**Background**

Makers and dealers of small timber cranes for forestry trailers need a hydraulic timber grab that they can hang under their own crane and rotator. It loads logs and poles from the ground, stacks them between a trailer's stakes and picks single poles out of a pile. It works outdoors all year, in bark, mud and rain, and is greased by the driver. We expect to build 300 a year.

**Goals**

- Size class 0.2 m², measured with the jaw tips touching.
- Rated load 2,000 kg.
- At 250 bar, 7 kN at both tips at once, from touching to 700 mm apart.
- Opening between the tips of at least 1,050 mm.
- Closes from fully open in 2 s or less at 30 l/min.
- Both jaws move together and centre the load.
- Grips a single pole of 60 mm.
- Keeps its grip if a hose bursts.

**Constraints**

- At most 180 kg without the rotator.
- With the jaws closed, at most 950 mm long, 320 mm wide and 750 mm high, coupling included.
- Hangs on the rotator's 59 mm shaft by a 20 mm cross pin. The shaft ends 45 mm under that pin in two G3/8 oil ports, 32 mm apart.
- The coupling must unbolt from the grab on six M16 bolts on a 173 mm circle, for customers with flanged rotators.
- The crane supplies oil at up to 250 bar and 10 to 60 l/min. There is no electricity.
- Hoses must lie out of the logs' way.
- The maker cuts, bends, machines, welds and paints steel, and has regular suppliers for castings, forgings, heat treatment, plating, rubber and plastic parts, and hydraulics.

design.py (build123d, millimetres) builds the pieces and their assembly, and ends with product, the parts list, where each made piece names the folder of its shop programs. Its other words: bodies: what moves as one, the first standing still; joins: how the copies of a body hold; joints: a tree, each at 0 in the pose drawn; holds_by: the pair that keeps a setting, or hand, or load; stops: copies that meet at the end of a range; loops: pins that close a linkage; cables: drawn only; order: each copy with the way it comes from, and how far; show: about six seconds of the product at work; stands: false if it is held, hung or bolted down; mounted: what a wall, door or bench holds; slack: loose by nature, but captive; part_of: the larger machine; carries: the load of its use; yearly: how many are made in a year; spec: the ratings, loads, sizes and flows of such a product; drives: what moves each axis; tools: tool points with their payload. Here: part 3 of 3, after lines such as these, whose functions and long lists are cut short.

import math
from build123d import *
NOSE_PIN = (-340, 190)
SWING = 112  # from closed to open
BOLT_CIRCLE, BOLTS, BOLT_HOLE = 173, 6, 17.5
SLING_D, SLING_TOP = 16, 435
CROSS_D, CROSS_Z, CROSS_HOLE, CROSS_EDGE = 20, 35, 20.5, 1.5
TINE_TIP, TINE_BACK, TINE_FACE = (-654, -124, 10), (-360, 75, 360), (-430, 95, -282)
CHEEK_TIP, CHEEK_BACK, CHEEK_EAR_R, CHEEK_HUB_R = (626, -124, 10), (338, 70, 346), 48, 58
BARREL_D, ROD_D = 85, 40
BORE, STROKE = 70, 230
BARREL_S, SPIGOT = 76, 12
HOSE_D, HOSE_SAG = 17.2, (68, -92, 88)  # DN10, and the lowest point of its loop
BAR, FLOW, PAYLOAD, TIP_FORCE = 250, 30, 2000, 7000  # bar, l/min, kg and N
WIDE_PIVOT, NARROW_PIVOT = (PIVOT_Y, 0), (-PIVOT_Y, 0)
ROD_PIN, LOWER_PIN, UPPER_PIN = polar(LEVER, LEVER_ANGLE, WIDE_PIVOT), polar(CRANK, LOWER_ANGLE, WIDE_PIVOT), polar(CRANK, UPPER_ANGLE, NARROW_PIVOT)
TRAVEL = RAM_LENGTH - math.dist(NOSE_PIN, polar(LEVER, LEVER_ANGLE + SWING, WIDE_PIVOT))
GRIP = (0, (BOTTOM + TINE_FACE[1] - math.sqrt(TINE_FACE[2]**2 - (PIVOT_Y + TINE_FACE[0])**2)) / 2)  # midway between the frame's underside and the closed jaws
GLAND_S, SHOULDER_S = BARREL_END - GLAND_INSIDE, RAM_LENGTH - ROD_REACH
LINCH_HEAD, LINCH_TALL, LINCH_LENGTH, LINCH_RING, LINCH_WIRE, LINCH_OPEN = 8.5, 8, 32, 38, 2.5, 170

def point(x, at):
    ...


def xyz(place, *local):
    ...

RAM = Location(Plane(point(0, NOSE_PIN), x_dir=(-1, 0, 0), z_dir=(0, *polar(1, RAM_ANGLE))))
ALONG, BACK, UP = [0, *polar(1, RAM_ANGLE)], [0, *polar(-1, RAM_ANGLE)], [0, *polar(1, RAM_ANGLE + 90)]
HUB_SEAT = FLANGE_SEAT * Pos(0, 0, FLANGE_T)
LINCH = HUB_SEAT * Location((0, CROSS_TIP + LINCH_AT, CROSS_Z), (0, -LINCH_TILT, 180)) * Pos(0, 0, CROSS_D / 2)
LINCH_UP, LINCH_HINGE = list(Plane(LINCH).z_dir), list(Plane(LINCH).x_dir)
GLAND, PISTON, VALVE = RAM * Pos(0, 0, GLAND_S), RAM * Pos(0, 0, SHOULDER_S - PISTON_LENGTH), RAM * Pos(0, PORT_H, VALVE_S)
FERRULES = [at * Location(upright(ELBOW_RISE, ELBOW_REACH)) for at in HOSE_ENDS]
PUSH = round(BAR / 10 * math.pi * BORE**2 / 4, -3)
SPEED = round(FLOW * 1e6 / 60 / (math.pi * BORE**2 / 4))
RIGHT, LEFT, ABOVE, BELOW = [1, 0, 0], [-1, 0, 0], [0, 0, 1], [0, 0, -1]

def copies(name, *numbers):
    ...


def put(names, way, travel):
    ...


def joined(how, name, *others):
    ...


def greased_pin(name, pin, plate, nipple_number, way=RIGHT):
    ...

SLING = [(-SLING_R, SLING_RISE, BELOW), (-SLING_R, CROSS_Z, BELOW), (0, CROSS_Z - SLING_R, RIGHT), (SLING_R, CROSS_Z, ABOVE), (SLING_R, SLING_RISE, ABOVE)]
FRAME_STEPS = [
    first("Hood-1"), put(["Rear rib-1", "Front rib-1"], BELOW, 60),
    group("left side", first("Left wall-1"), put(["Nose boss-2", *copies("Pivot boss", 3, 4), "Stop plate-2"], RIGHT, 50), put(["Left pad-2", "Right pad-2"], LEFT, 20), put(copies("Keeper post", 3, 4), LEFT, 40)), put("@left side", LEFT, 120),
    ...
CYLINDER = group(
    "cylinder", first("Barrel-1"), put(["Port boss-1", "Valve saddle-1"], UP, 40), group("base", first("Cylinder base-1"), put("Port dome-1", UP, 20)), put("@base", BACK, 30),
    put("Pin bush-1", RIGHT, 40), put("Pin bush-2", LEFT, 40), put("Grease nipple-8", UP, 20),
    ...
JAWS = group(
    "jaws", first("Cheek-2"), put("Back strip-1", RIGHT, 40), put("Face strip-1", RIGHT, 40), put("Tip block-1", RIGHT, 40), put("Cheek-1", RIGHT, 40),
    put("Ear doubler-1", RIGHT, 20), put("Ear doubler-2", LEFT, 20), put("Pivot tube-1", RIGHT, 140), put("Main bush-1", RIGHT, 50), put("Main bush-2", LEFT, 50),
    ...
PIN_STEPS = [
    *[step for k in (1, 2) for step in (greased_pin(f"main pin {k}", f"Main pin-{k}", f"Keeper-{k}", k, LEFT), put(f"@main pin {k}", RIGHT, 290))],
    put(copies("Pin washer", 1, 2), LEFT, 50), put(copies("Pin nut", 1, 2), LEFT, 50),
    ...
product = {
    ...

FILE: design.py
    "joins": [  # MAG fillets; grooves filled flush at hub, nose bosses and flags, full-depth butts on barrel and rod, plugs in the keeper posts; the beads are left off
        *joined("weld", "Hood-1", "Right wall-1", "Left wall-1", "Rear rib-1", "Front rib-1", *copies("Nose boss", 1, 2)),
        *joined("weld", "Right wall-1", "Rear rib-1", "Front rib-1", "Belly plate-1", "Left pad-1", "Right pad-1", "Nose boss-1", "Stop plate-1", *copies("Pivot boss", 1, 2), *copies("Keeper post", 1, 2)),
        *joined("weld", "Left wall-1", "Rear rib-1", "Front rib-1", "Belly plate-1", "Left pad-2", "Right pad-2", "Nose boss-2", "Stop plate-2", *copies("Pivot boss", 3, 4), *copies("Keeper post", 3, 4)),
        *joined("weld", "Belly plate-1", *copies("Stop plate", 1, 2)), *joined("weld", "Flange-1", "Hub-1"),
        *[j for k in (1, 2) for j in (
            *joined("weld", f"Tine-{k}", "Pivot tube-2", "Brace-1", f"Link spacer-{k}"),
            *joined("weld", f"Cheek-{k}", "Pivot tube-1", "Back strip-1", "Face strip-1", "Tip block-1", f"Ear doubler-{k}"),
            *joined("press", "Link bar-1", f"Link bush-{k}"),
            *joined("press", f"Pivot tube-{k}", *copies("Main bush", 2 * k - 1, 2 * k)),
            *joined("weld", f"Main pin-{k}", f"Keeper-{k}"))],
        *[[f"{name} pin-1", f"{name} flag-1", "weld"] for name in ("Nose", "Jaw", "Crank")],
        *joined("weld", "Barrel-1", "Cylinder base-1", "Port boss-1", "Valve saddle-1"), *joined("weld", "Cylinder base-1", "Port dome-1"), *joined("weld", "Rod-1", "Rod eye-1"),
        *joined("press", "Cylinder base-1", *copies("Pin bush", 1, 2)), *joined("press", "Rod eye-1", *copies("Pin bush", 3, 4)),
        *joined("crimp", "Base pipe-1", *copies("Pipe fitting", 1, 2)), *joined("crimp", "Rod pipe-1", "Pipe fitting-3", "Banjo-1"),  # nuts draw cutting rings into the pipes, and can be undone
        *[[f"Nipple cap-{k}", f"Grease nipple-{k}", "snap"] for k in (1, 2, 3)], *[[f"Link nipple cap-{k}", f"Grease nipple-{5 + k}", "snap"] for k in (1, 2)],
    ],
    "joints": [
        {"name": "barrel", "type": "hinge", "on": "frame", "moves": "barrel", "at": point(0, NOSE_PIN), "axis": RIGHT},
        {"name": "stroke", "type": "slide", "on": "barrel", "moves": "rod", "at": xyz(GLAND, 0, 0, 0), "axis": ALONG, "range": [-TRAVEL, 0]},
        {"name": "wide jaw", "type": "hinge", "on": "frame", "moves": "wide jaw", "at": point(0, WIDE_PIVOT), "axis": RIGHT},
        {"name": "link", "type": "hinge", "on": "wide jaw", "moves": "link", "at": point(0, LOWER_PIN), "axis": RIGHT},
        {"name": "narrow jaw", "type": "hinge", "on": "frame", "moves": "narrow jaw", "at": point(0, NARROW_PIVOT), "axis": LEFT},
        {"name": "cross pin", "type": "hinge", "on": "frame", "moves": "cross pin", "at": xyz(HUB_SEAT, 0, 0, CROSS_Z), "axis": [0, 1, 0], "slack": True},
        {"name": "linch ring", "type": "hinge", "on": "cross pin", "moves": "linch ring", "at": xyz(LINCH, 0, 0, LINCH_TALL / 2), "axis": LINCH_HINGE, "range": [0, LINCH_OPEN], "holds_by": ["Linch pin-1", "Linch ring-1"]},
        # The ring's two ends sit out of line, which springs it shut; they are drawn in line
    ],
    "loops": [{"between": ["rod", "wide jaw"], "at": point(0, ROD_PIN), "axis": RIGHT}, {"between": ["link", "narrow jaw"], "at": point(0, UPPER_PIN), "axis": RIGHT}],
    "stops": [{"joint": "stroke", "at": at, "between": ["Tine-1", "Stop plate-1"]} for at in (0, -TRAVEL)],
    "drives": [{"joint": "stroke", "by": ["Barrel-1", "Rod-1"], "rated": PUSH, "peak": PUSH, "speed": SPEED, "brake": True}],
    # That is the push, which closes. The pull opens with two thirds of the force and half as fast again, and the brake is the holding valve
    "tools": [{"on": "Tine-1", "at": point(0, GRIP), "payload_kg": PAYLOAD}],  # the logs lie in both jaws
    # Supply: oil from the crane at up to 250 bar and 10 to 60 l/min, through the rotator's shaft; port reliefs, spools and emergency stop are the crane's. Nothing is electric.
    # Hose 1 closes: holding valve, base pipe, port dome, the room behind the piston. Hose 2 opens: holding valve, rod pipe, banjo, the room round the rod.
    # The valve lets either room yield at 280 bar, and lets 30 l/min in to open, so that 45 l/min come back and the jaws meet their stops no faster on a larger pump.
    # Each hose is 285 long between its ferrules, and hangs beside the barrel in a loop that rolls as the barrel rocks.
    "cables": [
        *[{"d": HOSE_D, "finish": "black rubber", "through": [
            ["barrel", xyz(valve, 0, 0, 0), list(Plane(valve).z_dir)], ["frame", point(way * HOSE_SAG[0], HOSE_SAG[1:]), [0, 1, 0]], ["frame", xyz(shaft, 0, 0, 0), ABOVE]]}
          for valve, shaft, way in zip(FERRULES[:2], FERRULES[2:], (-1, 1))],
        # The rope sling that it hangs on in the yard; it is taken off the cross pin before the rotator's shaft goes in.
        {"d": SLING_D, "finish": "black rubber", "through": [["frame", xyz(HUB_SEAT, x, 0, z), way] for x, z, way in SLING]}],
    # Gland and valve screws go in with thread locker. In service the link's lower pin comes out with the jaws open, its upper pin once the narrow jaw is let down.
    "order": [*FRAME_STEPS, CYLINDER, put("@cylinder", ALONG, 680), greased_pin("nose pin", "Nose pin-1", "Nose flag-1", 3), put("@nose pin", RIGHT, 190),
              put("Washer-1", RIGHT, 20), put("Nose screw-1", RIGHT, 40), JAWS, put("@jaws", BELOW, 260), *PIN_STEPS],
    "show": [{"move": {"stroke": -TRAVEL}, "seconds": 1.5}, {"move": {"stroke": -TRAVEL / 2}, "seconds": 1.2}, {"move": {"stroke": -TRAVEL * 0.8}, "seconds": 1}, {"move": {"stroke": 0}, "seconds": 2.3}],
    "stands": False,  # it hangs from the crane; jaws and levers are unguarded, as on every grab, and people keep 10 m away
    "mounted": ["Hub-1"],
    "part_of": "timber crane",
    "carries": [{"on": [*copies("Tine", 1, 2), "Face strip-1"], "newtons": 9.81 * PAYLOAD}],
    "spec": {
        "grams": 168000,
        "size": [None, 820, 660],
        "mates": [["Flange-1", f"PCD {BOLT_CIRCLE}"], ["Port dome-1", "G3/8"], ["Port boss-1", "G3/8"]],
        "work": [{"drive": "stroke", "by": "fluid", "out": jaw, "travel": SWING, "newtons": TIP_FORCE * math.hypot(*tip[:2]), "rated": PUSH} for jaw, tip in (("wide jaw", TINE_TIP), ("narrow jaw", CHEEK_TIP))],
        # Both tips give this force at once, where they meet and up to 700 mm apart; wide open they give 3 kN
        "loads": [{"in": "Barrel-1", "bar": BAR}],
        "flows": [{"of": "hydraulic oil", "bar": BAR, "in": xyz(port, 0, 0, -3), "out": xyz(RAM, 0, h, s), "bore": 6}
                  for port, h, s in zip(FERRULES, (0, (BORE + ROD_D) / 4), (BARREL_S + 50, GLAND_S - 1))],
    },
}
